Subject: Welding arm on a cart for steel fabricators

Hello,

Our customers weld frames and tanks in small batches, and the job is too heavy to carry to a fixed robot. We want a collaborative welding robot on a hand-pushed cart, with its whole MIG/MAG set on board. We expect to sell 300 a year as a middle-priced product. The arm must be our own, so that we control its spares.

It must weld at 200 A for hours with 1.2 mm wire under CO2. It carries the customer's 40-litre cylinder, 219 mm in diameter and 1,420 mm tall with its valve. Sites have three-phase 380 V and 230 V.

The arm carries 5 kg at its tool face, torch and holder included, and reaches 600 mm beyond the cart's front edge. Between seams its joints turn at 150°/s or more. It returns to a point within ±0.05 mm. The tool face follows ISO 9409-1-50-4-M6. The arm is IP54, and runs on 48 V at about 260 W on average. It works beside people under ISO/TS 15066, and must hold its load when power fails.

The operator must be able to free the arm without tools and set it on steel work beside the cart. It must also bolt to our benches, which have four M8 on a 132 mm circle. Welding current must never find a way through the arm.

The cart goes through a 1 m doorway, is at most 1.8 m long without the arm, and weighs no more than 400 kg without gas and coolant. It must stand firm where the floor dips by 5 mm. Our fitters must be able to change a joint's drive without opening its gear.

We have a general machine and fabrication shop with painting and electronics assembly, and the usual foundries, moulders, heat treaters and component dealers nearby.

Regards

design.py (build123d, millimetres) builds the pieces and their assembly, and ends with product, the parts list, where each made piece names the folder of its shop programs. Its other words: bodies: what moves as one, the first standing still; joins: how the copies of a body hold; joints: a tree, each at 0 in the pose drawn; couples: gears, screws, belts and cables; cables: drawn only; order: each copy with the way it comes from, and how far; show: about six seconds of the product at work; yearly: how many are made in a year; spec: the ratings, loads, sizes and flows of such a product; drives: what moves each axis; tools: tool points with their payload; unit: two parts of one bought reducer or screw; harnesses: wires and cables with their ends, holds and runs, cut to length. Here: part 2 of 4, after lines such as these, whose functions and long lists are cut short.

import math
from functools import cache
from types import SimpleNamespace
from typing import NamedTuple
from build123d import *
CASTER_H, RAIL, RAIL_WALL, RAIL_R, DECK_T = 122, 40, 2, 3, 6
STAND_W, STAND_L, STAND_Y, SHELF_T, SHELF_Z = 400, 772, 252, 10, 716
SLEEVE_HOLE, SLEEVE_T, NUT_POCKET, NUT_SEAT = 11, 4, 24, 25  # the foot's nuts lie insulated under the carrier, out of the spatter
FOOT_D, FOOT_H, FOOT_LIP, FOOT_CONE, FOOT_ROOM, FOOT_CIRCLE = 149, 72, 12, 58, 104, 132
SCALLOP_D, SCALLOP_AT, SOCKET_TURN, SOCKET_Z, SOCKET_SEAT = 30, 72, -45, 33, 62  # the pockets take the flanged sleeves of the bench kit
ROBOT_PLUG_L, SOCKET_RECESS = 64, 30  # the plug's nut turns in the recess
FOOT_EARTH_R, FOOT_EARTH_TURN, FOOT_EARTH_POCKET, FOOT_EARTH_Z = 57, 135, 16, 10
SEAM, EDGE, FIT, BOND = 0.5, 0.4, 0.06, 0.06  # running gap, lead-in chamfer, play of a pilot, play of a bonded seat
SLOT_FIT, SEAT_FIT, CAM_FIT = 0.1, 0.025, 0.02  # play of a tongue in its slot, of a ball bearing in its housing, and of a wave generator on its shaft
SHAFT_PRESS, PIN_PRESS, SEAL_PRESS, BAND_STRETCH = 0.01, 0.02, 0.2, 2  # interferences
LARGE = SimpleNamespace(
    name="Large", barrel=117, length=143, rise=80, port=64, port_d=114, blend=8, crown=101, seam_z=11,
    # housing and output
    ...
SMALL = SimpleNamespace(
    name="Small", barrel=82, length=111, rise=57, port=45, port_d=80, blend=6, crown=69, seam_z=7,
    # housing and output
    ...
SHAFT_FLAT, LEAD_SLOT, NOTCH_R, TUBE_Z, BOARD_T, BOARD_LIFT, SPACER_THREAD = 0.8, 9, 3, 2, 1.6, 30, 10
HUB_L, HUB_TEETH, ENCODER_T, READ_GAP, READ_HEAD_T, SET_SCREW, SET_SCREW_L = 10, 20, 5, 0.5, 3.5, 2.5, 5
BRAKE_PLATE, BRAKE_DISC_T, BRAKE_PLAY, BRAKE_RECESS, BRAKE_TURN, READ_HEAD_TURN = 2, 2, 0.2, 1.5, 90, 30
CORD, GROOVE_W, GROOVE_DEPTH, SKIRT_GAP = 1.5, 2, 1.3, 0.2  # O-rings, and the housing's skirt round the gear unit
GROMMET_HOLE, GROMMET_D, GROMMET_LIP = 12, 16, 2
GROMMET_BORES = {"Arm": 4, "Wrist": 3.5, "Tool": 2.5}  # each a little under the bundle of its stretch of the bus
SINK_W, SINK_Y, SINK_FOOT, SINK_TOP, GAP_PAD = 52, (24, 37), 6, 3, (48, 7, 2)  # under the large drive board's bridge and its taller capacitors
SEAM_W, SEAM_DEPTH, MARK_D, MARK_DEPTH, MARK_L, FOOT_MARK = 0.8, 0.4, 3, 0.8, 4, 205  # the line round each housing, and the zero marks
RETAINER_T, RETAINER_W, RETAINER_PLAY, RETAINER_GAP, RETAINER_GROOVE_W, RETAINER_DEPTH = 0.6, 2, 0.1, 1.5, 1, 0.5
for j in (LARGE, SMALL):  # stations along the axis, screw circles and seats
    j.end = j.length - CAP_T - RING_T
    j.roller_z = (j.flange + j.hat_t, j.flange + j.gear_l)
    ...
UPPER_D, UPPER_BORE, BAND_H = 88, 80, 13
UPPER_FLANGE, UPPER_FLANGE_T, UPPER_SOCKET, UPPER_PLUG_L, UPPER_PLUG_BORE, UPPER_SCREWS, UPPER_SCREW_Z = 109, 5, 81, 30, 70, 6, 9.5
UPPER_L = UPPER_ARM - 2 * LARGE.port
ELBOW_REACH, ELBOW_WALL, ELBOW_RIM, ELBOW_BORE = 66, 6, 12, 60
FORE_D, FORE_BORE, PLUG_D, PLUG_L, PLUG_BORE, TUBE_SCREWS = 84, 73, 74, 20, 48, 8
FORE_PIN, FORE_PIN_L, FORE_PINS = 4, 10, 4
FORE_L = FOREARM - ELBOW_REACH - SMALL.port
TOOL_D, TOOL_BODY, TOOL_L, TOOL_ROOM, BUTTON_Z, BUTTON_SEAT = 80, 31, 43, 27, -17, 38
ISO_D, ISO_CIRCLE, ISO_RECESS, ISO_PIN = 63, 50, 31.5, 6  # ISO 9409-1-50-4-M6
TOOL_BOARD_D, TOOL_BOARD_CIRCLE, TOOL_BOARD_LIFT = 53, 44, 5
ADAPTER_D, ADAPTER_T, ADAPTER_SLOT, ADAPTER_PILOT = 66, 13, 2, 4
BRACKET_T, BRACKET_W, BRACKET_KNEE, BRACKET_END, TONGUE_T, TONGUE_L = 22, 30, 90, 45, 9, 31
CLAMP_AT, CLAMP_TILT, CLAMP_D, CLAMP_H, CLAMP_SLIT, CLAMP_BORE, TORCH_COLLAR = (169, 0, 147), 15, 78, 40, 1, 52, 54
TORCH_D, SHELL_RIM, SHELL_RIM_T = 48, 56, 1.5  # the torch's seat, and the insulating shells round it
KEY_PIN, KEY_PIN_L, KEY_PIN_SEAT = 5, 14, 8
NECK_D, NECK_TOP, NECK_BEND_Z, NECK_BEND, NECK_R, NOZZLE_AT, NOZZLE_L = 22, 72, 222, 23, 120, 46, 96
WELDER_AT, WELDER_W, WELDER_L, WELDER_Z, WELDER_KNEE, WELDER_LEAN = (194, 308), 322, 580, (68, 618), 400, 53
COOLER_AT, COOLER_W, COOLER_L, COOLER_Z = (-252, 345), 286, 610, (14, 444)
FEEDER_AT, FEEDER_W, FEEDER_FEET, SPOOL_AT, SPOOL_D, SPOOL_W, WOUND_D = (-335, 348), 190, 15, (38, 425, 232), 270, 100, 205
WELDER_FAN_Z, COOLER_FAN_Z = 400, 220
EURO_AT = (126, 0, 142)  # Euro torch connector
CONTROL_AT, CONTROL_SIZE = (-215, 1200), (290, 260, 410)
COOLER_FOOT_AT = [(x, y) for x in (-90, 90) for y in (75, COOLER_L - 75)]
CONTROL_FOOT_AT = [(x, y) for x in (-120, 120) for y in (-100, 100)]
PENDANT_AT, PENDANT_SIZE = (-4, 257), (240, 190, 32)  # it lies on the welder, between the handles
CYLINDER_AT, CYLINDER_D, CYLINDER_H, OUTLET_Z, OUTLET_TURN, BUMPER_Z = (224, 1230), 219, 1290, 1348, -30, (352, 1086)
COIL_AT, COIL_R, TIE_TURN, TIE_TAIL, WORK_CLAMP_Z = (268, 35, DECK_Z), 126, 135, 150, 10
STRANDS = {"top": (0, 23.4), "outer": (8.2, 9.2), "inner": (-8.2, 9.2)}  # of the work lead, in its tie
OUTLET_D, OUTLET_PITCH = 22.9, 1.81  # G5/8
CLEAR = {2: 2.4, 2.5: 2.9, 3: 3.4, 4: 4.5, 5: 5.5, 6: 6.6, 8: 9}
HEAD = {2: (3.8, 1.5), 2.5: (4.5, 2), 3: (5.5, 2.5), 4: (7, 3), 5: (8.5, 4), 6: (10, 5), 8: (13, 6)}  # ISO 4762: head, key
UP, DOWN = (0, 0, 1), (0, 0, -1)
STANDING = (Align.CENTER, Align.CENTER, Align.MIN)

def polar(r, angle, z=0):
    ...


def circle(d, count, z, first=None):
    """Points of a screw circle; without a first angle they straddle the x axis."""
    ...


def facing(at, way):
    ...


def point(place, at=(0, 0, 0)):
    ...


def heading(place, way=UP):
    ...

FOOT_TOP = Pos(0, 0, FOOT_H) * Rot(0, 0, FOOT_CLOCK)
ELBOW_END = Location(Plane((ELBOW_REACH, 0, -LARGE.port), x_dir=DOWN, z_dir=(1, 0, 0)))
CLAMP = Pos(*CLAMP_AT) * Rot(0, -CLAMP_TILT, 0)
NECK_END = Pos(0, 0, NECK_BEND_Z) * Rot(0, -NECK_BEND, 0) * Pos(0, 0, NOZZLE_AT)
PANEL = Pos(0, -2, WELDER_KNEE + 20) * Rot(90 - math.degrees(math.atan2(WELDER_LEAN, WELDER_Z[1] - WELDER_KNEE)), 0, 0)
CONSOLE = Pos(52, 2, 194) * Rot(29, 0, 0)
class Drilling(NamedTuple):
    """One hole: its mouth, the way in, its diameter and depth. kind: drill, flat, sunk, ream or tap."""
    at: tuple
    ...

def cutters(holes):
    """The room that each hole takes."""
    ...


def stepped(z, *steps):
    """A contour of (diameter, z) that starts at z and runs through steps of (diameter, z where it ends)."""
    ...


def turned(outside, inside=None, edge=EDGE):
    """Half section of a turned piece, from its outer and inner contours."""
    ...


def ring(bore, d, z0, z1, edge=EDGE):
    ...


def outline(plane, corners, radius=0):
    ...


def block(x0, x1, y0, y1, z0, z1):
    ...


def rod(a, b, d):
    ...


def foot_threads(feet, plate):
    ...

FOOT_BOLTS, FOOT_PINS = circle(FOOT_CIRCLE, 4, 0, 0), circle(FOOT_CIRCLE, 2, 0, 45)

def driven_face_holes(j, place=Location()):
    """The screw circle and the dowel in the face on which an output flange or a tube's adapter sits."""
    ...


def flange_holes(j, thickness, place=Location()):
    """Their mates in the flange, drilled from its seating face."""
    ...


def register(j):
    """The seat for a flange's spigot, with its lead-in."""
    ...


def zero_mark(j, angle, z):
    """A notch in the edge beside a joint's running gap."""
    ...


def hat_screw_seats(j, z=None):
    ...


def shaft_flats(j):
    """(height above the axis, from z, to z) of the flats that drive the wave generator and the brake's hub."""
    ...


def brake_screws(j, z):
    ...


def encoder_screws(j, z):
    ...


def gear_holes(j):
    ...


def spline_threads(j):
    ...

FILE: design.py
def make_flexspline(j):
    """A hat: the thin diaphragm runs free from the toothed tube out to the bolted rim."""
    seat, mouth, wall = j.roller_z[0], j.spline_z[1] - 0.6, 0.6
    with BuildPart() as hat:
        revolve(turned(stepped(j.flange, (j.gear_d, seat), (j.cup, mouth)), stepped(j.flange, (j.hat_bore, seat - wall), (j.cup - 2 * wall, mouth)), 0), Axis.Z)
        add(cutters(gear_holes(j) + [Drilling(p, UP, CLEAR[j.hat_screw], j.hat_t) for p in hat_screw_seats(j, j.flange)]), mode=Mode.SUBTRACT)
    return hat.part


def make_circular_spline(j):
    with BuildPart() as spline:
        revolve(ring(j.cup + 0.4, j.spline_d - FIT / 2, *j.spline_z), Axis.Z)
        add(cutters(spline_threads(j)), mode=Mode.SUBTRACT)
    return spline.part


def make_wave_generator(j):
    """The cam with its thin ball bearing; its bore has a flat."""
    flat, z0, z1 = shaft_flats(j)[0]
    with BuildPart() as cam:
        revolve(ring(j.cam_bore, j.cup - 1.6, z0, z1 + 0.5), Axis.Z)
        revolve(ring(0.78 * j.cup, 0.9 * j.cup, z0, z0 + 1, 0), Axis.Z, mode=Mode.SUBTRACT)
        add(block(flat + FIT / 2, j.cam_bore / 2 + 1, -j.cam_bore / 4, j.cam_bore / 4, z0, z1 - 0.3))
    return cam.part


def ball_track(j, play):
    pitch, ball = (j.shaft + j.ball_d) / 2, (j.ball_d - j.shaft) / 8
    arc = [(pitch + play + 2 * ball * math.sin(math.radians(a)), j.ball_w / 2 - ball * math.cos(math.radians(a))) for a in (0, 60, 120, 180)]
    land = pitch + math.copysign(2 * ball, play)
    return [(land, 0), (land, 0.5), (pitch + play, 0.5), *arc, (pitch + play, j.ball_w - 0.5), (land, j.ball_w - 0.5), (land, j.ball_w)]


def make_ball_inner_ring(j):
    """With the envelope of the balls."""
    with BuildPart() as inner:
        revolve(turned(ball_track(j, -0.04), stepped(0, (j.shaft, j.ball_w)), 0.3), Axis.Z)
    return inner.part


def make_ball_outer_ring(j):
    with BuildPart() as outer:
        revolve(turned(stepped(0, (j.ball_d, j.ball_w)), ball_track(j, 0.04), 0.3), Axis.Z)
    return outer.part


def make_retaining_ring(j):
    """Locks the front bearing on the rotor shaft: the wave generator thrusts toward the cap whenever the load drives the gear."""
    with BuildPart() as clip:
        revolve(ring(j.retainer_seat, j.retainer_seat + 2 * RETAINER_W, j.retainer_z, j.retainer_z + RETAINER_T, 0), Axis.Z)
        add(block(0, j.shaft, -RETAINER_GAP / 2, RETAINER_GAP / 2, j.retainer_z - 1, j.front_ball), mode=Mode.SUBTRACT)
    return clip.part


def make_wave_spring(j):
    """Drawn as the room it fills, pressed to 1 mm"""
    with BuildPart() as spring:
        revolve(ring(j.ball_d - 3, j.ball_d - 0.4, j.rear_ball + j.ball_w, j.back - 2, 0), Axis.Z)
    return spring.part


def make_stator(j):
    z0, z1, bore = j.stack_z, j.stack_z + j.stack, j.gap_d + 0.8
    depth = (j.stator - bore) / 2 - 3
    with BuildPart() as stator:
        revolve(ring(bore, j.stator - BOND, z0, z1, 0), Axis.Z)
        with Locations((0, 0, (z0 + z1) / 2)), PolarLocations(bore / 2 + 1 + depth / 2, j.slots, 90):
            Box(depth, 0.85 * math.pi * bore / j.slots, j.stack + 2 * j.winding)
    return stator.part


def make_rotor(j):
    with BuildPart() as rotor:
        revolve(ring(j.rotor_seat, j.gap_d, j.stack_z, j.stack_z + j.stack, 0), Axis.Z)
        with Locations((0, 0, j.stack_z)), PolarLocations(j.gap_d / 2, j.poles):
            Box(3, 1, j.stack, align=STANDING, mode=Mode.SUBTRACT)
    return rotor.part


def brake_threads(j):
    return [Drilling(p, DOWN, j.board_screw, 8, "tap") for p in encoder_screws(j, j.brake_top)]


def make_brake(j):
    """The yoke with its coil and springs, piloted on the rear flange and screwed to it steel on metal; then armature and counter plate."""
    bore, armature = j.shaft + 7, j.disc_z - BRAKE_PLAY
    yoke = armature - BRAKE_PLATE
    with BuildPart() as brake:
        revolve(turned(stepped(j.seat, (j.brake_d, yoke), (j.brake_d - 1, yoke + 2 * BRAKE_PLAY), (j.brake_d, j.brake_top)),
                       stepped(j.seat, (j.boss_d, j.back + BRAKE_PLAY), (bore, armature), (j.brake_circle - 5, j.brake_top - BRAKE_PLATE), (bore, j.brake_top)), 0), Axis.Z)
        with Locations(*brake_screws(j, j.brake_top)):
            CounterBoreHole(CLEAR[j.brake_screw] / 2, HEAD[j.brake_screw][0] / 2 + 0.25, BRAKE_RECESS)
        add(cutters(brake_threads(j)), mode=Mode.SUBTRACT)
    return brake.part


def hub_spline(j, z, play=0):
    with BuildSketch(Plane.XY.offset(z)) as spline:
        Circle((j.shaft + 3 + play) / 2)
        with PolarLocations((j.shaft + 3) / 2, HUB_TEETH):
            Rectangle(2.4 + play, 2.4 + play)
    return spline.sketch


def make_brake_hub(j):
    """Steel; bonded to the shaft, and driven by its flat over the whole length."""
    z0 = j.back + 0.5
    with BuildPart() as hub:
        extrude(hub_spline(j, z0), HUB_L)
        add(rod((0, 0, z0), (0, 0, z0 + HUB_L), j.shaft - 1), mode=Mode.SUBTRACT)
        add(block(shaft_flats(j)[1][0] + FIT / 2, j.shaft / 2 - 0.5, -j.shaft / 5, j.shaft / 5, z0, z0 + HUB_L))
    return hub.part


def make_brake_disc(j):
    """A steel disc, lined on both faces, that floats on the hub's spline."""
    z0, z1 = j.disc_z, j.disc_z + BRAKE_DISC_T
    with BuildPart() as disc:
        add(rod((0, 0, z0), (0, 0, z1), j.brake_circle - 6))
        extrude(hub_spline(j, z0, SLOT_FIT), z1 - z0, mode=Mode.SUBTRACT)
    return disc.part


def ring_thread(j, bore, top):
    return Drilling((j.ring_d / 2, 0, top - ENCODER_T / 2), (-1, 0, 0), SET_SCREW, (j.ring_d - bore) / 2 + 0.2, "tap")


def encoder_ring(j, bore, top):
    """A steel hub, with two tracks of 1.28 mm poles on the face toward the read head. Their field dies away within 2 mm."""
    with BuildPart() as encoder:
        revolve(ring(bore, j.ring_d, top - ENCODER_T, top, 0.3), Axis.Z)
        add(cutters([ring_thread(j, bore, top)]), mode=Mode.SUBTRACT)
    return encoder.part


def make_motor_encoder_ring(j):
    return encoder_ring(j, j.shaft - 1, j.shaft_end)


def make_output_encoder_ring(j):
    return encoder_ring(j, j.tube, j.tube_end)


def make_read_head(j):
    """A board between the two rings, with a nonius sensor on each face and a steel screen between them. Its screws hold nothing else."""
    arm = 2 * j.board_screw + 1
    with BuildPart() as head:
        with BuildSketch(Plane.XY.offset(j.head_top)):
            Circle(j.ring_d / 2 + 0.5)
            with PolarLocations(j.brake_circle / 4, 3, READ_HEAD_TURN):
                SlotCenterToCenter(j.brake_circle / 2, arm)
            Circle(j.tube / 2 + 1, mode=Mode.SUBTRACT)
        extrude(amount=-READ_HEAD_T)
        with Locations(*encoder_screws(j, j.head_top)):
            Hole(j.board_screw / 2 + 0.1)
    return head.part


def make_encoder_spacer(j):
    with BuildPart() as spacer:
        revolve(ring(j.board_screw + 0.2, 2 * j.board_screw, 0, j.head_lift, 0), Axis.Z)
    return spacer.part


def lip_seal(shaft, d, z0, z1):
    """Its lip faces the gear."""
    with BuildPart() as seal:
        revolve(turned(stepped(z0, (d + SEAL_PRESS, z1)), [(shaft + 1, z0), (shaft, z0 + 0.6), (shaft, z0 + 1.2), ((shaft + d) / 2, z1)], 0), Axis.Z)
    return seal.part


def make_shaft_seal(j):
    return lip_seal(j.shaft, j.seal_d, j.spline_z[1], j.spline_z[1] + j.seal_w)


def make_tail_seal(j):
    """Keeps the gear's grease from brake and encoders. It is no bearing: the lip follows the 0.1 mm that rotor and output tube may lie apart."""
    return lip_seal(j.tube - BOND, j.tail_d, j.shaft_end - j.tail_w, j.shaft_end)


def o_ring(bore):
    with BuildPart() as seal:
        Torus((bore + CORD) / 2, CORD / 2)
    return seal.part


def make_output_seal(j):
    """Greased; it runs on the ground outer ring of the gear unit, at 0.2 m/s at most."""
    return o_ring(j.gear_d)


def make_cap_o_ring(j):
    return o_ring(j.bore - 0.7)


def make_tie_rod(j):
    with BuildPart() as tie:
        add(rod((0, 0, -j.tie_rod), (0, 0, 0), j.board_screw))
    return tie.part


def spacer_threads(j):
    return [Drilling((0, 0, z), way, j.board_screw, SPACER_THREAD, "tap") for z, way in ((0, UP), (j.spacer, DOWN))]


def make_board_spacer(j):
    """Also the nut of its tie rod."""
    with BuildPart() as spacer:
        with BuildSketch():
            RegularPolygon(j.board_screw - 0.25, 6, major_radius=False)
        extrude(amount=j.spacer)
        add(cutters(spacer_threads(j)), mode=Mode.SUBTRACT)
    return spacer.part


def make_gap_pad():
    with BuildPart() as pad:
        Box(*GAP_PAD, align=(Align.CENTER, Align.MIN, Align.MIN))
    return pad.part


# Both grommets are slit, so that they go round a finished harness; the slit is drawn shut
def make_cable_bush(stretch):
    with BuildPart() as bush:
        revolve(turned(stepped(-GROMMET_LIP, (GROMMET_D, 0), (GROMMET_HOLE + 2 * SEAL_PRESS, 4)), stepped(-GROMMET_LIP, (GROMMET_BORES[stretch], 4))), Axis.Z)
    return bush.part


def make_board_grommet(stretch):
    top = BOARD_T + GROMMET_LIP
    with BuildPart() as grommet:
        revolve(turned([(GROMMET_HOLE - 1, -GROMMET_LIP), (GROMMET_HOLE + 2, 0), *stepped(0, (GROMMET_HOLE + 2 * SEAL_PRESS, BOARD_T), (GROMMET_D, top))],
                       stepped(-GROMMET_LIP, (GROMMET_BORES[stretch], top))), Axis.Z)
    return grommet.part


# ================================================================ links
FOOT_CONTOURS = ([(FOOT_D, 0), (FOOT_D, FOOT_LIP - 2), (LARGE.barrel, FOOT_CONE), (LARGE.barrel, FOOT_H)],
                 [(FOOT_ROOM, 0), (FOOT_ROOM, FOOT_CONE - 8), (LARGE.register, FOOT_CONE + 2), (LARGE.register, FOOT_H)])
FOOT_HOLES = (driven_face_holes(LARGE, FOOT_TOP) + [Drilling(p, UP, SLEEVE_HOLE, FOOT_LIP) for p in FOOT_BOLTS]
              + [Drilling(p, UP, 8.05, 7, "ream", True) for p in FOOT_PINS]
              + [Drilling(polar(FOOT_EARTH_R, FOOT_EARTH_TURN, FOOT_EARTH_Z), UP, 4, 8.5, "tap", True)])
SOCKET_HOLES = [Drilling(polar(FOOT_D / 2, SOCKET_TURN, SOCKET_Z), polar(-1, SOCKET_TURN), SOCKET_RECESS, FOOT_D / 2 - SOCKET_SEAT, "flat", True),
                Drilling(polar(SOCKET_SEAT, SOCKET_TURN, SOCKET_Z), polar(-1, SOCKET_TURN), 20, 11.5, "tap", fine=1.5)]


def make_foot():
    with BuildPart() as foot:
        revolve(turned(*FOOT_CONTOURS), Axis.Z)
        with Locations(*circle(2 * SCALLOP_AT, 4, FOOT_LIP, 0)):
            Cylinder(SCALLOP_D / 2, FOOT_H, align=STANDING, mode=Mode.SUBTRACT)
        with Locations(polar(FOOT_EARTH_R, FOOT_EARTH_TURN)):
            Cylinder(FOOT_EARTH_POCKET / 2, FOOT_EARTH_Z, align=STANDING, mode=Mode.SUBTRACT)
        add([*cutters(FOOT_HOLES + SOCKET_HOLES), zero_mark(LARGE, FOOT_MARK, FOOT_H)], mode=Mode.SUBTRACT)
    return foot.part


ARM_ADAPTER_CONTOURS = (stepped(-LARGE.spigot, (LARGE.register - FIT, 0), (UPPER_FLANGE, UPPER_FLANGE_T), (UPPER_SOCKET - BOND, UPPER_FLANGE_T + UPPER_PLUG_L)),
                        stepped(-LARGE.spigot, (GROMMET_HOLE, TUBE_Z), (UPPER_PLUG_BORE, UPPER_FLANGE_T + UPPER_PLUG_L)))
UPPER_ANGLES = range(0, 360, 360 // UPPER_SCREWS)
ARM_ADAPTER_HOLES = [Drilling(polar(UPPER_SOCKET / 2, a, UPPER_SCREW_Z), polar(-1, a), 3, 6, "tap") for a in UPPER_ANGLES]


def make_upper_arm_adapter():
    """Screwed to a housing's port while the driver has a free way; the tube is then bonded and screwed onto it"""
    with BuildPart() as adapter:
        revolve(turned(*ARM_ADAPTER_CONTOURS), Axis.Z)
        add(cutters(flange_holes(LARGE, UPPER_FLANGE_T) + ARM_ADAPTER_HOLES), mode=Mode.SUBTRACT)
    return adapter.part


UPPER_CONTOURS = (stepped(UPPER_FLANGE_T, (UPPER_D, UPPER_L - UPPER_FLANGE_T)),
                  stepped(UPPER_FLANGE_T, (UPPER_SOCKET, UPPER_FLANGE_T + UPPER_PLUG_L + 1), (UPPER_BORE, UPPER_L - UPPER_FLANGE_T - UPPER_PLUG_L - 1),
                          (UPPER_SOCKET, UPPER_L - UPPER_FLANGE_T)))
UPPER_HOLES = [Drilling(polar(UPPER_D / 2, a, z), polar(-1, a), CLEAR[3], 5, "sunk") for z in (UPPER_SCREW_Z, UPPER_L - UPPER_SCREW_Z) for a in UPPER_ANGLES]


def make_upper_arm_tube():
    with BuildPart() as tube:
        revolve(turned(*UPPER_CONTOURS), Axis.Z)
        add(cutters(UPPER_HOLES), mode=Mode.SUBTRACT)
    return tube.part


BAND_CONTOURS = ([(LARGE.port_d, 0), (LARGE.port_d - 0.6, BAND_H - 4), (LARGE.port_d - 5, BAND_H - 1), (UPPER_D + 4, BAND_H)],
                 [(UPPER_FLANGE + 0.8, 0), (UPPER_FLANGE + 0.3, BAND_H - 3.6), (UPPER_D - BAND_STRETCH, BAND_H - 3.4), (UPPER_D - BAND_STRETCH, BAND_H)])


def make_seam_band():
    """Hides the flange and the screw heads at each end of the upper arm."""
    with BuildPart() as band:
        revolve(turned(*BAND_CONTOURS, edge=0), Axis.Z)
    return band.part


# Sections every 15 degrees of the bend: diameter, and how far the middle lies outside a plain quarter circle.
# The inside of the bend keeps the port's full width past the ends of the threads.
ELBOW_SKIN, ELBOW_SWELL = (LARGE.port_d, 114, 114, 111, 102, 90, FORE_D), (0, 0.5, 1, 2, 3, 2, 0)
ELBOW_ROOM = (*(d - 2 * ELBOW_WALL for d in ELBOW_SKIN[:-2]), 72, ELBOW_BORE)


def elbow_sections(diameters):
    sections = []
    for k, (d, swell) in enumerate(zip(diameters, ELBOW_SWELL)):
        c, s, _ = polar(1, 15 * k)
        middle = (ELBOW_REACH - (ELBOW_REACH + swell) * c, 0, -(LARGE.port + swell) * s)
        with BuildSketch(Plane(middle, x_dir=(c, 0, s), z_dir=(s, 0, -c))) as section:
            Circle(d / 2)
        sections.append(section.sketch)
    return sections


PLUG_ANGLES = range(0, 360, 360 // TUBE_SCREWS)
PLUG_HOLES = [Drilling(polar(PLUG_D / 2, a, PLUG_L / 2), polar(-1, a), 3, 8, "tap", True) for a in PLUG_ANGLES]
PIN_ANGLES = range(180 // FORE_PINS, 360, 360 // FORE_PINS)


def fore_pin_holes(d, bore, place=Location()):
    return [Drilling(point(place, polar(d / 2, a, PLUG_L / 2)), heading(place, polar(-1, a)), FORE_PIN - PIN_PRESS, (d - bore) / 2 + 0.5, "ream") for a in PIN_ANGLES]


ELBOW_PIN_HOLES = fore_pin_holes(PLUG_D, ELBOW_BORE, ELBOW_END)


def elbow_room():
    """The cored hollow, which leaves a rim for the screw circle."""
    with BuildPart() as room:
        loft(elbow_sections(ELBOW_ROOM))
        rim = turned([(LARGE.port_d, -ELBOW_RIM - 6), (LARGE.port_d, 1)], [(LARGE.port_d - 2, -ELBOW_RIM - 6), *stepped(-ELBOW_RIM, (LARGE.register - 4, 1))], 0)
        revolve(rim, Axis.Z, mode=Mode.SUBTRACT)
        fillet(room.edges().filter_by_position(Axis.Z, -ELBOW_RIM - 6, -ELBOW_RIM - 3), 3)
        add(ELBOW_END * rod((0, 0, 0), (0, 0, PLUG_L), ELBOW_BORE))
    return room.part


def make_elbow():
    with BuildPart() as elbow:
        loft(elbow_sections(ELBOW_SKIN))
        spigot = turned([(PLUG_D - FIT, 0), (PLUG_D - FIT, PLUG_L - EDGE), (PLUG_D - FIT - 2 * EDGE, PLUG_L)], edge=0)
        revolve(ELBOW_END * spigot, Axis(point(ELBOW_END), (1, 0, 0)))
        add(elbow_room(), mode=Mode.SUBTRACT)
        revolve(register(LARGE), Axis.Z, mode=Mode.SUBTRACT)
        add(cutters(driven_face_holes(LARGE) + ELBOW_PIN_HOLES), mode=Mode.SUBTRACT)
    return elbow.part


FORE_CONTOURS = ([(FORE_D, 0), (SMALL.port_d, FORE_L)], stepped(0, (PLUG_D, PLUG_L + 1), (FORE_BORE, FORE_L - PLUG_L - 1), (PLUG_D, FORE_L)))
# The tube is bonded to the elbow, and clocked and locked by four flush pins under the paint. The wrist comes off it by flush screws with white heads
FORE_PIN_HOLES = fore_pin_holes(FORE_D, PLUG_D)
FORE_HOLES = [Drilling(polar((SMALL.port_d + (FORE_D - SMALL.port_d) * PLUG_L / 2 / FORE_L) / 2, a, FORE_L - PLUG_L / 2), polar(-1, a), CLEAR[3], 6, "sunk")
              for a in PLUG_ANGLES]


def make_forearm_tube():
    with BuildPart() as tube:
        revolve(turned(*FORE_CONTOURS), Axis.Z)
        add(cutters(FORE_HOLES + FORE_PIN_HOLES), mode=Mode.SUBTRACT)
    return tube.part


PLUG_CONTOURS = stepped(-SMALL.spigot, (SMALL.register - FIT, 0), (PLUG_D - FIT, PLUG_L)), stepped(-SMALL.spigot, (GROMMET_HOLE, TUBE_Z), (PLUG_BORE, PLUG_L))


def make_wrist_adapter():
    """Joins the forearm tube to the port of the first wrist housing"""
    with BuildPart() as plug:
        revolve(turned(*PLUG_CONTOURS), Axis.Z)
        add(cutters(flange_holes(SMALL, PLUG_L) + PLUG_HOLES), mode=Mode.SUBTRACT)
    return plug.part


TOOL_CONTOURS = ([*stepped(-TOOL_L, (ISO_D, -TOOL_BODY)), (TOOL_D - 4, -TOOL_BODY), (TOOL_D, 2 - TOOL_BODY), *stepped(-9, (TOOL_D, -8))[1:], *stepped(-8, (SMALL.barrel, 0))],
                 stepped(-TOOL_L, (ISO_RECESS, 6 - TOOL_L), (0, -TOOL_ROOM), (SMALL.register, 0)))
TOOL_HOLES = (driven_face_holes(SMALL) + [Drilling(p, UP, 6, 11, "tap", True) for p in circle(ISO_CIRCLE, 4, -TOOL_L)]
              + [Drilling((-ISO_CIRCLE / 2, 0, -TOOL_L), UP, ISO_PIN, 6, "ream", True)]  # H7
              + [Drilling(p, DOWN, 3, 6.5, "tap", True) for p in circle(TOOL_BOARD_CIRCLE, 2, -TOOL_ROOM, 20)])
TOOL_SIDE_HOLES = [hole for a, seat, d in ((90, 14, 10), (180, 11, 8), (270, 11, 8)) for hole in (
    Drilling(polar(TOOL_D / 2, a, BUTTON_Z), polar(-1, a), seat, TOOL_D / 2 - BUTTON_SEAT, "flat", True),
    Drilling(polar(BUTTON_SEAT, a, BUTTON_Z), polar(-1, a), d, 11.2, "tap", fine=0.75))]


def make_tool_flange():
    """Its face follows ISO 9409-1-50-4-M6; the room behind holds the tool board."""
    with BuildPart() as flange:
        revolve(turned(*TOOL_CONTOURS), Axis.Z)
        add([*cutters(TOOL_HOLES + TOOL_SIDE_HOLES), zero_mark(SMALL, 180, 0)], mode=Mode.SUBTRACT)
    return flange.part


def make_tool_board():
    with BuildPart() as board:
        with BuildSketch():
            Circle(TOOL_BOARD_D / 2)
            with Locations(*circle(TOOL_BOARD_CIRCLE, 2, 0, 20)):
                Circle(1.6, mode=Mode.SUBTRACT)
        extrude(amount=BOARD_T)
    return board.part


def make_tool_board_spacer():
    with BuildPart() as spacer:
        revolve(ring(3.2, 5, 0, TOOL_BOARD_LIFT, 0), Axis.Z)
    return spacer.part


def make_wrist_button():
    with BuildPart() as button:
        revolve(turned(stepped(-9, (8, 0), (10.4, 2), (8, 3))), Axis.Z)
    return button.part


def make_tool_socket():
    """M8 socket, IEC 61076-2-104."""
    with BuildPart() as socket:
        revolve(turned(stepped(-9, (10, 0), (13, 2.5), (10, 6)), stepped(-9, (0, 1), (7.5, 6))), Axis.Z)
    return socket.part


def make_base_socket():
    """M23 panel socket."""
    with BuildPart() as socket:
        revolve(turned(stepped(-11, (20, 0), (27, 4), (23, 16))), Axis.Z)
    return socket.part


def make_robot_plug():
    with BuildPart() as plug:
        revolve(turned([*stepped(5, (28, 24), (25, 50)), (15, ROBOT_PLUG_L)], stepped(5, (23, 16), (0, ROBOT_PLUG_L))), Axis.Z)
    return plug.part


# ================================================================ torch holder
ADAPTER_CONTOURS = stepped(-ADAPTER_PILOT, (ISO_RECESS - FIT, 0), (ADAPTER_D, ADAPTER_T)), stepped(-ADAPTER_PILOT, (0, ADAPTER_T))
ADAPTER_SEAT, BRACKET_SEAT, BRACKET_BOLTS = 6.8, 4, (-8.5, 8.5)
ADAPTER_PIN_SEAT = 7  # the pin is pressed into the adapter, and comes off the flange with it
BRACKET_FOOT = ADAPTER_T - ADAPTER_SLOT
ADAPTER_HOLES = ([Drilling(p, DOWN, CLEAR[6], ADAPTER_T) for p in circle(ISO_CIRCLE, 4, ADAPTER_T)]
                 + [Drilling(p, DOWN, 11, ADAPTER_T - ADAPTER_SEAT, "flat", True) for p in circle(ISO_CIRCLE, 4, ADAPTER_T)]
                 + [Drilling((x, 0, -ADAPTER_PILOT), UP, CLEAR[5], ADAPTER_PILOT + ADAPTER_T) for x in BRACKET_BOLTS]
                 + [Drilling((x, 0, -ADAPTER_PILOT), UP, 10, ADAPTER_PILOT + BRACKET_SEAT, "flat", True) for x in BRACKET_BOLTS]
                 + [Drilling((ISO_CIRCLE / 2, 0, 0), UP, ISO_PIN - PIN_PRESS, ADAPTER_PIN_SEAT, "ream", True)])


def make_torch_adapter():
    """Mates with ISO 9409-1-50-4-M6; its slot keys the bracket."""
    with BuildPart() as adapter:
        revolve(turned(*ADAPTER_CONTOURS), Axis.Z)
        with Locations((0, 0, BRACKET_FOOT)):
            Box(2 * ADAPTER_D, BRACKET_T + SLOT_FIT, ADAPTER_SLOT, align=STANDING, mode=Mode.SUBTRACT)
        add(cutters(ADAPTER_HOLES), mode=Mode.SUBTRACT)
    return adapter.part


BRACKET_LINE = [Vector(0, 0, BRACKET_FOOT), Vector(0, 0, BRACKET_FOOT + 13), *(Vector(*point(CLAMP, (-x, 0, 0))) for x in (BRACKET_KNEE, BRACKET_END))]
TONGUE_BOLTS = [(-BRACKET_END - 8, -8), (-BRACKET_END - 8, 8), (-BRACKET_END - 24, 0)]
FORK_CHEEK, TONGUE_SEAT = (BRACKET_T - TONGUE_T) / 2, 2
BRACKET_HOLES = ([Drilling((x, 0, BRACKET_FOOT), UP, 5, 10.5, "tap", True) for x in BRACKET_BOLTS]
                 + [Drilling(tuple(BRACKET_LINE[1] + (BRACKET_LINE[2] - BRACKET_LINE[1]).normalized() * (26 + 15 * k) - Vector(0, BRACKET_T / 2, 0)),
                             (0, 1, 0), 12, 16 if k else BRACKET_T, "drill", k > 0) for k in range(7)]
                 + [hole for x, z in TONGUE_BOLTS for hole in (
                     Drilling(point(CLAMP, (x, -BRACKET_T / 2, z)), (0, 1, 0), 4, BRACKET_T, "tap"),
                     Drilling(point(CLAMP, (x, -BRACKET_T / 2, z)), (0, 1, 0), CLEAR[4], FORK_CHEEK),
                     Drilling(point(CLAMP, (x, -BRACKET_T / 2, z)), (0, 1, 0), 8, TONGUE_SEAT, "flat", True))])


def bracket_profile():
    """The cranked bar, seen from the side."""
    ways = [(b - a).normalized() for a, b in zip(BRACKET_LINE, BRACKET_LINE[1:])]
    mitres = [(u + v).cross(Vector(0, 1, 0)) * (BRACKET_W / 2 / (1 + u.dot(v))) for u, v in zip(ways[:1] + ways, ways + ways[-1:])]
    corners = [p - m for p, m in zip(BRACKET_LINE, mitres)] + [p + m for p, m in zip(BRACKET_LINE, mitres)][::-1]
    with BuildSketch(Plane.XZ) as side:
        Polygon(*[(p.X, p.Z) for p in corners], align=None)
        fillet([side.vertices().sort_by_distance((corners[k].X, corners[k].Z, 0))[0] for k in (1, 2, 5, 6)], 10)
    return side.sketch


def make_torch_bracket():
    with BuildPart() as bracket:
        extrude(bracket_profile(), BRACKET_T / 2, both=True)
        add(CLAMP * block(-BRACKET_END - TONGUE_L - 1, 0, -TONGUE_T / 2, TONGUE_T / 2, -BRACKET_W, BRACKET_W), mode=Mode.SUBTRACT)
        add(cutters(BRACKET_HOLES), mode=Mode.SUBTRACT)
    return bracket.part


PINCH_BOLTS, PINCH_SEAT, PINCH_NOTCH = [(y, z) for y in (-32, 32) for z in (-9, 9)], 8, 10
CLAMP_HOLES = ([Drilling((-CLAMP_SLIT / 2, y, z), (-1, 0, 0), 5, 9.5, "tap", True) for y, z in PINCH_BOLTS]
               + [Drilling((x, -TONGUE_T / 2, z), (0, 1, 0), CLEAR[4], TONGUE_T) for x, z in TONGUE_BOLTS]
               + [Drilling((0.5 - CLAMP_BORE / 2, 0, 0), (-1, 0, 0), KEY_PIN + BOND / 2, KEY_PIN_SEAT + 0.5, "ream", True)])  # the ceramic pin is bonded in
CLAMP_CAP_HOLES = [Drilling((PINCH_SEAT, y, z), (-1, 0, 0), CLEAR[5], PINCH_SEAT) for y, z in PINCH_BOLTS]


def half_ring(side):
    with BuildSketch() as half:
        Circle(CLAMP_D / 2)
        Circle(CLAMP_BORE / 2, mode=Mode.SUBTRACT)
        with Locations((side * (CLAMP_D + CLAMP_SLIT) / 2, 0)):
            Rectangle(CLAMP_D, 2 * CLAMP_D, mode=Mode.INTERSECT)
    return half.sketch


def clamp_plan():
    """The half ring blends into the tongue that sits in the bracket's fork."""
    with BuildSketch() as plan:
        add(half_ring(-1))
        with Locations((-BRACKET_END - TONGUE_L, 0)):
            Rectangle(BRACKET_END + TONGUE_L - CLAMP_BORE / 2 - 4, TONGUE_T - SLOT_FIT, align=(Align.MIN, Align.CENTER))
        fillet(plan.vertices().filter_by_position(Axis.X, -CLAMP_D / 2 - 1, -CLAMP_D / 2 + 1), 6.5)
    return plan.sketch

def make_torch_clamp():
    with BuildPart() as clamp:
        extrude(clamp_plan(), CLAMP_H / 2, both=True)
        add([block(-2 * BRACKET_END, -BRACKET_END, -BRACKET_T, BRACKET_T, side * BRACKET_W / 2, side * CLAMP_H) for side in (-1, 1)], mode=Mode.SUBTRACT)
        add(cutters(CLAMP_HOLES), mode=Mode.SUBTRACT)
    return clamp.part


def make_clamp_cap():
    with BuildPart() as cap:
        extrude(half_ring(1), CLAMP_H / 2, both=True)
        with BuildSketch(Plane.YZ.offset(PINCH_SEAT)):
            with Locations(*[(1.5 * y, z) for y, z in PINCH_BOLTS]):
                SlotCenterToCenter(PINCH_BOLTS[-1][0], PINCH_NOTCH)
        extrude(amount=CLAMP_D, mode=Mode.SUBTRACT)
        add(cutters(CLAMP_CAP_HOLES), mode=Mode.SUBTRACT)
    return cap.part


SHELL_Z = -CLAMP_H / 2 - SHELL_RIM_T
SHELL_CONTOURS = stepped(SHELL_Z, (SHELL_RIM, -CLAMP_H / 2), (CLAMP_BORE - BOND, CLAMP_H / 2 + 0.5)), stepped(SHELL_Z, (TORCH_D, CLAMP_H / 2 + 0.5))
SHELL_HOLES = [Drilling((-CLAMP_BORE / 2, 0, 0), (1, 0, 0), CLEAR[KEY_PIN], (CLAMP_BORE - TORCH_D) / 2 + 0.5)]


def make_insulating_shell():
    """One is bonded into each half of the clamp, so that a fault in the torch cannot put the welding current on the arm"""
    with BuildPart() as shell:
        revolve(turned(*SHELL_CONTOURS), Axis.Z)
        split(bisect_by=Plane.YZ.offset(-CLAMP_SLIT / 2), keep=Keep.BOTTOM)
        add(cutters(SHELL_HOLES), mode=Mode.SUBTRACT)
    return shell.part


# ================================================================ torch (bought)
WIRE_WAY, TIP_SHANK, TIP_SEAT, LINER_D, LINER_BORE = 9, 6, 54, 4, 1.6  # the gas flows round the liner


def make_torch_mount():
    """The clamp's pin enters its hole, so that a changed torch points as the last one did."""
    with BuildPart() as mount:
        revolve(turned(stepped(-32, (TORCH_COLLAR, SHELL_Z), (TORCH_D, CLAMP_H / 2 + 1), (40, 50)), stepped(-32, (WIRE_WAY, 50))), Axis.Z)
        add(cutters([Drilling((-TORCH_D / 2, 0, 0), (1, 0, 0), KEY_PIN + FIT / 2, KEY_PIN_L - KEY_PIN_SEAT + 1)]), mode=Mode.SUBTRACT)
    return mount.part


def make_torch_body():
    with BuildPart() as body:
        revolve(turned([(40, -190), (42, -176), (46, -176), (47, -152), (43, -150), (43, -134), (47, -131), (62, -60), (62, -52), (53, -32)],
                       stepped(-190, (WIRE_WAY, -32)), 1), Axis.Z)
        add([rod((-8, side * 24, -85), (-10, side * 32, -85), 9) for side in (-1, 1)], mode=Mode.SUBTRACT)
    return body.part


def make_torch_nut():
    top = CLAMP_H / 2 + 1
    with BuildPart() as nut:
        revolve(turned([(58, top), (62, top + 3), (63, 62), (38, 63), (38, NECK_TOP)], stepped(top, (40, 50), (NECK_D, NECK_TOP)), 1), Axis.Z)
        with Locations((0, 0, 42)), PolarLocations(32.5, 18):
            Cylinder(2.5, 32, mode=Mode.SUBTRACT)
    return nut.part


def make_torch_neck():
    with BuildPart() as neck:
        with BuildLine():
            FilletPolyline((0, 0, 50), (0, 0, NECK_BEND_Z), tuple(point(NECK_END)), radius=NECK_R)
        with BuildSketch(Plane.XY.offset(50)):
            Circle(NECK_D / 2)
            Circle(WIRE_WAY / 2, mode=Mode.SUBTRACT)
        sweep()
        revolve(turned(stepped(NECK_TOP, (31, 80), (28, 92), (26, 102)), stepped(NECK_TOP, (NECK_D - 2, 102)), 1), Axis.Z)
    return neck.part


def make_wire_liner():
    """The end of the steel spiral that guides the wire from the feed rolls to the contact tip; drawn as a tube"""
    with BuildPart() as liner:
        with BuildLine():
            FilletPolyline((0, 0, -190), (0, 0, NECK_BEND_Z), tuple(point(NECK_END, (0, 0, TIP_SEAT))), radius=NECK_R)
        with BuildSketch(Plane.XY.offset(-190)):
            Circle(LINER_D / 2)
            Circle(LINER_BORE / 2, mode=Mode.SUBTRACT)
        sweep()
    return liner.part


def make_gas_diffuser():
    """Holds the contact tip and lets the gas into the nozzle."""
    with BuildPart() as diffuser:
        revolve(turned(stepped(0, (27, 12), (22, 30), (14, 62)), stepped(0, (WIRE_WAY, TIP_SEAT - 4), (TIP_SHANK, 62))), Axis.Z)
        add([rod(polar(-8, a, 42), polar(8, a, 42), 2.5) for a in (0, 90)], mode=Mode.SUBTRACT)
    return diffuser.part


def make_contact_tip():
    """With the 1.2 mm wire sticking out."""
    with BuildPart() as tip:
        revolve(turned([*stepped(TIP_SEAT, (TIP_SHANK, 62), (9, 86)), (5, NOZZLE_L - 2), *stepped(NOZZLE_L - 2, (1.2, NOZZLE_L + 10))], edge=0), Axis.Z)
    return tip.part


def make_gas_nozzle():
    with BuildPart() as nozzle:
        revolve(turned([(28, 12), (28, 60), (19, NOZZLE_L)], [(22, 12), (22, 60), (16, NOZZLE_L)]), Axis.Z)
    return nozzle.part


# ================================================================ inverter welder (bought)
WELDER_SCREWS = [(58, 528), (16, 336), (16, 149), (58, 83), (295, 83), (530, 83), (568, 153), (568, 334), (568, 528)]
WORK_SOCKET, POWER_SOCKET = (-32, -4, 118), (-125, WELDER_L, 530)
WORK_SOCKET_HOLE, POWER_SOCKET_HOLE = Drilling(WORK_SOCKET, (0, 1, 0), 13, 26, "tap", fine=4), Drilling(POWER_SOCKET, (0, -1, 0), 13, 26, "tap", fine=4)
COOLER_OUTLET, SIGNAL_SOCKET = (-125, WELDER_L, 390), (-125, WELDER_L, 290)
HANDLE_END, HANDLES_Y = [(128, 0), (100, 52)], (112, 500)
PANEL_KEYS = [(x, 94) for x in (-88, -53, -22, 4, 39, 65, 96)] + [(x, 35) for x in (-88, -58, -27, 3, 33)]


def welder_section(y, inset=0):
    """Seen from the front, with the bevelled top edges."""
    x, (z0, z1), bevel = WELDER_W / 2 - inset, WELDER_Z, 18
    z0, z1 = z0 + inset, z1 - inset
    return outline(Plane.XZ.offset(-y), [(-x, z0), (x, z0), (x, z1 - bevel), (x - bevel, z1), (bevel - x, z1), (-x, z1 - bevel)])


def welder_side(y0, y1, upright_back):
    """Seen from the side: the upper part of the front leans back."""
    z0, z1 = WELDER_Z
    return outline(Plane.YZ, [(y0, z0), (y1, z0), (y1, WELDER_KNEE), (y1 + (0 if upright_back else WELDER_LEAN), z1), (y0 + WELDER_LEAN, z1), (y0, WELDER_KNEE)])


def louvres(x, side, starts, length, heights, size):
    """Hoods and their slots on a side wall at x."""
    hoods = [Solid.extrude(Face(Wire.make_polygon([(x, y, z + size), (x + side * size / 2, y, z + size / 3), (x, y, z + size / 3)])), (0, length, 0))
             for y in starts for z in heights]
    slots = [block(x - 3, x + 3, y + 2, y + length - 2, z, z + size / 3 - 0.5) for y in starts for z in heights]
    return hoods, slots


def fan_slots(y, z):
    """In a rear wall, behind its fan"""
    return [block(-80, 80, y - 3, y + 1, z + rise, z + rise + 6) for rise in range(-80, 80, 11)]


def make_welder_case():
    with BuildPart() as case:
        extrude(welder_section(0), WELDER_L, dir=(0, 1, 0))
        extrude(welder_section(0, 1.5), WELDER_L - 1.5, dir=(0, 1, 0), mode=Mode.SUBTRACT)
        extrude(welder_side(0, WELDER_L, True), WELDER_W, both=True, mode=Mode.INTERSECT)
        for side in (-1, 1):
            x = side * WELDER_W / 2
            hoods, slots = louvres(x, side, (61, 150), 74, range(116, 360, 16), 11)
            add(hoods)
            add(slots + [block(x - 0.8, x + 0.8, 0, WELDER_L, 559, 562)], mode=Mode.SUBTRACT)
        add([rod(socket, Vector(socket) - (0, 34, 0), 32) for socket in (POWER_SOCKET, COOLER_OUTLET, SIGNAL_SOCKET)])
        add(cutters([POWER_SOCKET_HOLE]) + fan_slots(WELDER_L, WELDER_FAN_Z), mode=Mode.SUBTRACT)
    return case.part


def make_welder_front():
    """The black frame, with its recesses for the panel and the sockets."""
    with BuildPart() as front:
        extrude(welder_section(-30), 120, dir=(0, 1, 0))
        extrude(welder_side(-24, 0, False), WELDER_W, both=True, mode=Mode.INTERSECT)
        with BuildSketch(Plane(PANEL)):
            RectangleRounded(284, 176, 14, align=(Align.CENTER, Align.MIN))
        extrude(amount=30, taper=-15, mode=Mode.SUBTRACT)
        add(block(-140, 140, -30, WORK_SOCKET[1], 80, 158), mode=Mode.SUBTRACT)
        add(rod(WORK_SOCKET, Vector(WORK_SOCKET) + (0, 34, 0), 32))
        add(cutters([WORK_SOCKET_HOLE]), mode=Mode.SUBTRACT)
    return front.part


def make_welder_grille():
    half = [(84, 188), (112, 162), (160, 162), (160, 378), (118, 378), (84, 346)]
    rim = half + [(-x, z) for x, z in reversed(half)]
    with BuildPart() as grille:
        extrude(outline(Plane.XZ.offset(24), rim, 4), 12, dir=(0, -1, 0))
        for z in range(172, 365, 17):
            inner = 78 + max(0, z - 328, 196 - z) * 1.2
            spans = [(inner, 154), (-154, -inner)] + [(-72, 72)] * (192 < z < 335)
            add([block(a, b, -37, -20, z, z + 7) for a, b in spans], mode=Mode.SUBTRACT)
        rib = [(113, 164), (120, 164), (79, 202), (79, 332), (126, 376), (119, 376), (73, 334), (73, 200)]
        for side in (-1, 1):
            extrude(outline(Plane.XZ.offset(30), [(side * x, z) for x, z in rib]), 8, dir=(0, -1, 0))
    return grille.part


def make_welder_badge():
    with BuildPart() as badge:
        with BuildSketch(Plane((0, -24, 368), x_dir=(1, 0, 0), z_dir=(0, -1, 0))):
            Ellipse(58, 16)
        extrude(amount=4)
    return badge.part


def make_welder_panel():
    with BuildPart() as panel:
        with BuildSketch(), Locations((0, 80)):
            RectangleRounded(274, 156, 10)
        extrude(amount=1.5)
    return panel.part


def make_welder_display():
    with BuildPart() as display:
        Box(140, 28, 1.5, align=STANDING)
        with Locations((-18, 0, 1), (42, 0, 1)):
            Box(42, 20, 1, align=STANDING, mode=Mode.SUBTRACT)
    return display.part


def make_welder_key():
    with BuildPart() as key:
        with BuildSketch():
            RectangleRounded(17, 18, 2)
        extrude(amount=1.2)
    return key.part


def knob(d, h):
    with BuildPart() as grip:
        revolve(turned([(d + 6, 0), (d + 6, 3), (d, 4), (d - 2, h)], edge=1), Axis.Z)
        with Locations((0, 0, 6)), PolarLocations(d / 2 + 0.8, 10):
            Cylinder(2.5, h, align=STANDING, mode=Mode.SUBTRACT)
    return grip.part


def make_welder_handle():
    with BuildPart() as handle:
        half = [(74, 32), (82, 0), *HANDLE_END]
        extrude(outline(Plane.XZ, half + [(-x, z) for x, z in reversed(half)], 3), 17, both=True)
    return handle.part


def make_handle_cap():
    """Covers the screw in a handle's end."""
    with BuildPart() as cap:
        with BuildSketch():
            RectangleRounded(38, 22, 3)
        extrude(amount=1.5)
    return cap.part


def make_lifting_eye():
    with BuildPart() as eye:
        Cylinder(11, 8, align=STANDING)
        with Locations((0, 0, 21)):
            Torus(13, 4, rotation=(90, 0, 0))
    return eye.part


def make_welder_wheel():
    """A rubber tyre in its fork, with the brake's pedal."""
    with BuildPart() as wheel:
        add([rod((-11, 0, 27), (11, 0, 27), 54), block(-24, 24, -28, 28, 62, WELDER_Z[0]), block(-15, 15, -8, 24, 46, 62)])
        extrude(outline(Plane.YZ, [(22, 52), (44, 40), (60, 40), (60, 43), (45, 43), (22, 56)]), 11, both=True)
    return wheel.part


def make_welder_wheel_hub():
    with BuildPart() as hub:
        revolve(turned(stepped(0, (34, 3)), stepped(0, (0, 1), (22, 3))), Axis.Z)
        Cylinder(5, 6, align=STANDING)
    return hub.part


# The welder's inside
def make_welder_heat_sink():
    with BuildPart() as sink:
        add([block(-6, 6, 90, 470, WELDER_Z[0] + 1.5, 540), *(block(-80, 0, 90, 470, z, z + 3) for z in range(300, 540, 20))])
    return sink.part


def make_welder_inverter():
    """Board, rectifier, IGBT modules and link capacitors."""
    with BuildPart() as inverter:
        add([block(34, 36, 100, 460, 310, 535), *(block(6, 34, y, y + 94, 330, 392) for y in (115, 233, 351))])
        add([rod((36, y, 480), (130, y, 480), 50) for y in range(160, 420, 80)])
    return inverter.part


def make_welder_transformer():
    with BuildPart() as transformer:
        Box(110, 120, 8, align=STANDING)
        with Locations((0, 0, 72)):
            Torus(44, 26, rotation=(0, 90, 0))
    return transformer.part


def make_welder_choke():
    with BuildPart() as choke:
        add([block(-25, 25, -70, 70, 0, 130), rod((0, 0, 25), (0, 0, 105), 96)])
    return choke.part


def make_fan():
    with BuildPart() as fan:
        with BuildSketch():
            RectangleRounded(200, 200, 12)
            Circle(95, mode=Mode.SUBTRACT)
            Circle(40)
        extrude(amount=50)
        with Locations((0, 0, 25)), PolarLocations(66, 5):
            Box(62, 40, 2, rotation=(40, 0, 0))
    return fan.part


def make_cable_plug():
    """Twist-lock welding plug, size 70-95."""
    with BuildPart() as plug:
        revolve(turned(stepped(0, (46, 10), (38, 52)), edge=4), Axis.Z)
        add([rod((0, 0, 36), (0, -36, 36), 24), rod((0, 0, -22), (0, 0, 0), 13)])
    return plug.part


def make_work_clamp():
    """G-shaped, with its screw; drawn as one piece, with the socket for the work lead."""
    frame = [(20, -75), (70, -75), (70, -55), (38, -55), (38, -20), (70, -20), (70, 4), (20, 4)]
    with BuildPart() as clamp:
        extrude(outline(Plane.XY, frame, 3), 2 * WORK_CLAMP_Z)
        add([rod((0, 0, WORK_CLAMP_Z), (24, 0, WORK_CLAMP_Z), 17), rod((56, -108, WORK_CLAMP_Z), (56, -32, WORK_CLAMP_Z), 10),
             rod((36, -104, WORK_CLAMP_Z), (76, -104, WORK_CLAMP_Z), 6)])
    return clamp.part


def make_coil_tie():
    with BuildPart() as tie:
        with BuildSketch(Plane.XZ):
            strands = Polygon(*list(STRANDS.values())[::-1], align=None, mode=Mode.PRIVATE)
            offset(strands, 9.2, mode=Mode.ADD)
            with Locations((8.6, STRANDS["top"][1])):
                Rectangle(1.6, TIE_TAIL, align=(Align.CENTER, Align.MIN))
                Rectangle(6, 8, align=(Align.CENTER, Align.MIN))
            offset(strands, 8, mode=Mode.SUBTRACT)
        extrude(amount=2.4, both=True)
    return tie.part


# ================================================================ water cooler (bought)
COOLER_SCREWS = [(56, 380), (330, 380), (598, 380), (50, 204), (598, 204), (66, 28), (320, 28), (578, 28)]
COOLER_PORTS = [(116, 0, 409), (116, 0, 369)]


def cooler_section(y, inset=0):
    with BuildSketch(Plane.XZ.offset(-y)) as section:
        with Locations((0, sum(COOLER_Z) / 2)):
            Rectangle(COOLER_W - 2 * inset, COOLER_Z[1] - COOLER_Z[0] - 2 * inset)
        fillet(section.vertices().group_by(Axis.Y)[-1], 20 - inset)
    return section.sketch


def make_cooler_cover():
    with BuildPart() as cover:
        extrude(cooler_section(30), COOLER_L - 30, dir=(0, 1, 0))
        extrude(cooler_section(30, 1.5), COOLER_L, dir=(0, 1, 0), mode=Mode.SUBTRACT)
        add(block(1.5 - COOLER_W / 2, COOLER_W / 2 - 1.5, 0, COOLER_L, 0, 30), mode=Mode.SUBTRACT)
        for side in (-1, 1):
            x = side * COOLER_W / 2
            hoods, slots = louvres(x, side, (305, 435), 104, range(60, 320, 12), 8)
            add(hoods)
            add(slots + [block(x - 0.6, x + 0.6, 0, COOLER_L, 398, 400)], mode=Mode.SUBTRACT)
    return cover.part


def make_cooler_chassis():
    with BuildPart() as chassis:
        extrude(cooler_section(0), 30, dir=(0, 1, 0))
        extrude(cooler_section(2, 2), 30, dir=(0, 1, 0), mode=Mode.SUBTRACT)
        extrude(cooler_section(COOLER_L - 2, 1.5), 2, dir=(0, 1, 0))
        add(block(1.5 - COOLER_W / 2, COOLER_W / 2 - 1.5, 2, COOLER_L, COOLER_Z[0], COOLER_Z[0] + 2))
        add([rod((x, y, 0), (x, y, COOLER_Z[0]), 36) for x, y in COOLER_FOOT_AT])
        add(fan_slots(COOLER_L, COOLER_FAN_Z) + cutters(foot_threads(COOLER_FOOT_AT, DECK_T)), mode=Mode.SUBTRACT)
    return chassis.part


def make_cooler_handle():
    with BuildPart() as handle:
        with BuildLine():
            FilletPolyline((-88, 0, 0), (-88, 0, 42), (88, 0, 42), (88, 0, 0), radius=18)
        with BuildSketch(Plane((-88, 0, 0))):
            RectangleRounded(16, 26, 5)
        sweep()
    return handle.part


def make_sight_glass():
    """With the ticks of the level scale."""
    with BuildPart() as glass:
        with BuildSketch():
            SlotOverall(256, 20, rotation=90)
        extrude(amount=2)
        with Locations((-7, 0, 2)), GridLocations(0, 20, 1, 11):
            Box(6, 1, 1, mode=Mode.SUBTRACT)
    return glass.part


def make_coupling():
    with BuildPart() as coupling:
        revolve(turned(stepped(0, (20, 6), (13, 12), (17, 28)), edge=1), Axis.Z)
    return coupling.part


def make_dust_cap():
    """It hangs by its strap from the coupling's neck."""
    with BuildPart() as cap:
        revolve(ring(13, 19, 8, 10, 0), Axis.Z)
        add([block(-2.5, 2.5, -60, -8, 8, 10), rod((0, -58, 9), (0, -84, 9), 14)])
    return cap.part


# The cooler's inside
def make_cooler_tank():
    with BuildPart() as tank:
        add(block(-120, 100, 6, 190, COOLER_Z[0] + 2, 410))
        fillet(tank.edges().filter_by(Axis.Z), 20)
    return tank.part


def make_cooler_pump():
    with BuildPart() as pump:
        add([block(-50, 50, 260, 400, COOLER_Z[0] + 2, 34), rod((0, 250, 88), (0, 430, 88), 120), rod((0, 205, 88), (0, 250, 88), 80)])
    return pump.part


def make_cooler_radiator():
    with BuildPart() as radiator:
        add(block(-120, 120, 500, COOLER_L - 52, COOLER_Z[0] + 2, 380))
        add([block(x, x + 8, 490, COOLER_L, 50, 350) for x in range(-108, 108, 16)], mode=Mode.SUBTRACT)
    return radiator.part


# ================================================================ wire feeder (bought)
FEEDER_LEFT = [(30, FEEDER_FEET), (422, FEEDER_FEET), (448, 228), (214, 328), (0, 208), (0, 42)]
FEEDER_SCREWS, APRON_R = [(400, 236), (430, 200), (386, 200), (204, 128), (33, 128), (202, 38), (374, 32)], 52
FEEDER_KNOBS, FEEDER_PLATE_AT = [(2, 36, 1), (2, 112, 1)], (54, 2, 155)
FEEDER_RIGHT = [(30, FEEDER_FEET), (236, FEEDER_FEET), (250, 300), (214, 328), (0, 208), (0, 42)]


def make_feeder_frame():
    console = [(2, 96), (5, 96), *(point(CONSOLE, (0, y, z))[1:] for y, z in ((1.8, -3), (176, -3), (176, 0), (0, 0)))]
    with BuildPart() as frame:
        extrude(outline(Plane.YZ, FEEDER_LEFT, 24), 10)
        for window in ([(48, 143), (204, 143), (204, 240), (158, 260), (48, 198)], [(48, 42), (175, 42), (204, 70), (204, 114), (48, 114)]):
            extrude(outline(Plane.YZ, window, 14), 10, mode=Mode.SUBTRACT)
        with BuildSketch(Plane.YZ):  # stiffening beads
            for a, b in (((215, 278), (405, 214)), ((408, 186), (392, 36)), ((364, 170), (222, 46))):
                SlotCenterPoint(((a[0] + b[0]) / 2, (a[1] + b[1]) / 2), a, 16)
        extrude(amount=4, mode=Mode.SUBTRACT)
        right = Plane.YZ.offset(FEEDER_W - 10)
        extrude(outline(right, FEEDER_RIGHT, 24), 10)
        extrude(outline(right, [(34, 50), (204, 50), (214, 286), (34, 188)], 22), 10, mode=Mode.SUBTRACT)
        with BuildSketch(Plane.YZ.offset(8)):  # the floor, rolled up into the apron
            with BuildLine():
                FilletPolyline((422, FEEDER_FEET + 1.5), (3.5, FEEDER_FEET + 1.5), (3.5, 96), radius=APRON_R)
            trace(line_width=3)
        extrude(amount=FEEDER_W - 16, dir=(1, 0, 0))
        extrude(outline(Plane.YZ.offset(8), console), 92, dir=(1, 0, 0))
        add([rod((5, 212, 308), (FEEDER_W - 5, 212, 308), 22), rod((5, 158, 281), (FEEDER_W - 5, 158, 281), 16)])
    return frame.part


def make_feeder_panel():
    """With the ticks of both dials."""
    with BuildPart() as panel:
        add(block(-41, 46, 6, 160, 0, 1))
        with Locations(*FEEDER_KNOBS), PolarLocations(24, 11, -45, 270, endpoint=True):
            Box(7, 1.2, 0.8, mode=Mode.SUBTRACT)
    return panel.part


def make_feeder_drive():
    """Gear motor, roll plate, pressure arm and its knob."""
    x, _, z = EURO_AT
    with BuildPart() as drive:
        extrude(outline(Plane.YZ.offset(x - 24), [(APRON_R + 5, FEEDER_FEET + 3), (200, FEEDER_FEET + 3), (200, 200), (36, 200), (36, FEEDER_FEET + APRON_R)]), 14)
        add(rod((24, 128, 130), (x - 24, 128, 130), 120))
        add([block(x - 10, x + 16, 60, 180, z + 44, z + 58), rod((x + 12, 90, z + 56), (x + 12, 50, z + 64), 12), rod((x + 12, 56, z + 63), (x + 12, 14, z + 71), 30)])
        with Locations(facing((x + 12, 14, z + 71), (0, 42, -8))), PolarLocations(16, 10):  # the knob's flutes
            Cylinder(2.5, 50, mode=Mode.SUBTRACT)
    return drive.part


def make_feed_roll():
    with BuildPart() as roll:
        revolve(turned([(40, 0), (40, 9), (38.6, 10), (40, 11), (40, 18), (14, 18), (14, 26)]), Axis.Z)
    return roll.part


def make_euro_socket():
    x, _, z = EURO_AT
    with BuildPart() as socket:
        add([block(x - 10, x + 16, 30, 60, z - 18, z + 18), rod((x, 0, z), (x, 30, z), 38), rod((x, -14, z), (x, 0, z), 33)])
    return socket.part


def make_torch_plug():
    with BuildPart() as plug:
        revolve(turned([(46, 0), (46, 26), (42, 28), (41, 130), (36, 150)], stepped(0, (33, 18), (0, 150)), 1), Axis.Z)
    return plug.part


def make_spool_hub():
    with BuildPart() as hub:
        revolve(turned(stepped(10 - SPOOL_AT[0], (76, 0), (50, SPOOL_W - 1), (40, SPOOL_W + 16)), edge=1), Axis.Z)
    return hub.part


def make_spool_nut():
    with BuildPart() as nut:
        revolve(ring(40, 74, SPOOL_W, SPOOL_W + 16, 1), Axis.Z)
        with Locations((0, 0, SPOOL_W + 4)), PolarLocations(39, 8):
            Cylinder(7, 12, align=STANDING, mode=Mode.SUBTRACT)
    return nut.part


def make_spool():
    with BuildPart() as spool:
        revolve(turned(stepped(0, (SPOOL_D, 6), (140, SPOOL_W - 6), (SPOOL_D, SPOOL_W)), stepped(0, (50, SPOOL_W)), 1), Axis.Z)
        with BuildSketch(Plane.XY, Plane.XY.offset(SPOOL_W - 3)):  # ribs on both flanges
            Circle(SPOOL_D / 2 - 5)
            Circle(42, mode=Mode.SUBTRACT)
            with PolarLocations(SPOOL_D / 4, 18):
                Rectangle(SPOOL_D / 2, 3, mode=Mode.SUBTRACT)
        extrude(amount=3, mode=Mode.SUBTRACT)
    return spool.part


def make_welding_wire():
    with BuildPart() as coil:
        revolve(ring(140, WOUND_D, 6, SPOOL_W - 6, 0), Axis.Z)
    return coil.part


def make_feeder_foot():
    """Its insert ends in the rubber, so that the feeder stays insulated from the cart."""
    with BuildPart() as foot:
        Cone(10, 12, FEEDER_FEET, align=STANDING)
        add(cutters(foot_threads([(0, 0)], SHELF_T)), mode=Mode.SUBTRACT)
    return foot.part


def make_control_socket():
    with BuildPart() as socket:
        revolve(turned(stepped(0, (40, 4), (24, 18)), edge=1), Axis.Z)
    return socket.part


# ================================================================ control box and gas (bought)
def make_control_box():
    w, l, h = CONTROL_SIZE
    with BuildPart() as box:
        add(block(-w / 2, w / 2, -l / 2, l / 2, 10, h))
        fillet(box.edges().filter_by(Axis.Z), 6)
        add([block(x - 1, x + 1, l / 2 - 26, l / 2 - 24, 10, h) for x in (-w / 2, w / 2)], mode=Mode.SUBTRACT)  # seam of the door
        add([block(-100, 100, l / 2 - 2, l / 2, z, z + 5) for z in range(50, 150, 12)], mode=Mode.SUBTRACT)  # vents
        with Locations(*CONTROL_FOOT_AT):
            Cylinder(14, 10, align=STANDING)
        add(cutters(foot_threads(CONTROL_FOOT_AT, DECK_T)), mode=Mode.SUBTRACT)
    return box.part


def make_pendant():
    w, l, h = PENDANT_SIZE
    with BuildPart() as case:
        with BuildSketch():
            RectangleRounded(w, l, 20)
        extrude(amount=h)
        fillet(case.edges().filter_by(Plane.XY), 5)
        add(block(20 - w / 2, w / 2 - 55, 25 - l / 2, l / 2 - 25, h - 2, h), mode=Mode.SUBTRACT)  # touch screen
    return case.part


def make_stop_button():
    with BuildPart() as button:
        revolve(turned([*stepped(0, (30, 8), (22, 12), (40, 19)), (28, 24)]), Axis.Z)
    return button.part


def make_gas_cylinder():
    r, shoulder = CYLINDER_D / 2, CYLINDER_H - 112
    with BuildPart() as cylinder:
        for wall, mode in ((0, Mode.ADD), (6, Mode.SUBTRACT)):
            with BuildSketch(Plane.XZ):
                with BuildLine():
                    Polyline((42, CYLINDER_H - 2 * wall), (0, CYLINDER_H - 2 * wall), (0, 2 * wall), (r - wall - 6, 2 * wall), (r - wall, 2 * wall + 6), (r - wall, shoulder))
                    TangentArc((r - wall, shoulder), (42, CYLINDER_H - 2 * wall), tangent=(0, 1))
                make_face()
            revolve(axis=Axis.Z, mode=mode)
    return cylinder.part


def make_cylinder_bumper():
    with BuildPart() as bumper:
        revolve(ring(CYLINDER_D, CYLINDER_D + 30, -14, 14, 4), Axis.Z)
    return bumper.part


def make_cylinder_valve():
    """Neck ring and valve; the outlet, along x, is G5/8."""
    with BuildPart() as valve:
        revolve(turned([(96, CYLINDER_H - OUTLET_Z), (92, -36), (84, -34), (80, -19), *stepped(-17, (42, 16), (34, 40), (56, 48), (26, 62), (14, 70))], edge=2), Axis.Z)
        add([rod((-34, 0, 0), (40, 0, 0), OUTLET_D), block(-66, -40, -12, 12, -46, -18)])
    return valve.part


def make_regulator():
    """Union nut, heater body, and the block under the flow tube."""
    with BuildPart() as body:
        add([rod((28, 0, 0), (52, 0, 0), 32), rod((52, 0, 0), (108, 0, 0), 15), rod((108, -58, 0), (108, 30, 0), 54)])
        add([rod((108, 12, 0), (108, 12, 38), 14), rod((108, 24, 0), (156, 28, 0), 20), rod((156, 28, -20), (156, 28, 18), 26), rod((156, 28, -48), (156, 28, -20), 8)])
        add(rod((28, 0, 0), (40, 0, 0), OUTLET_D), mode=Mode.SUBTRACT)
    return body.part
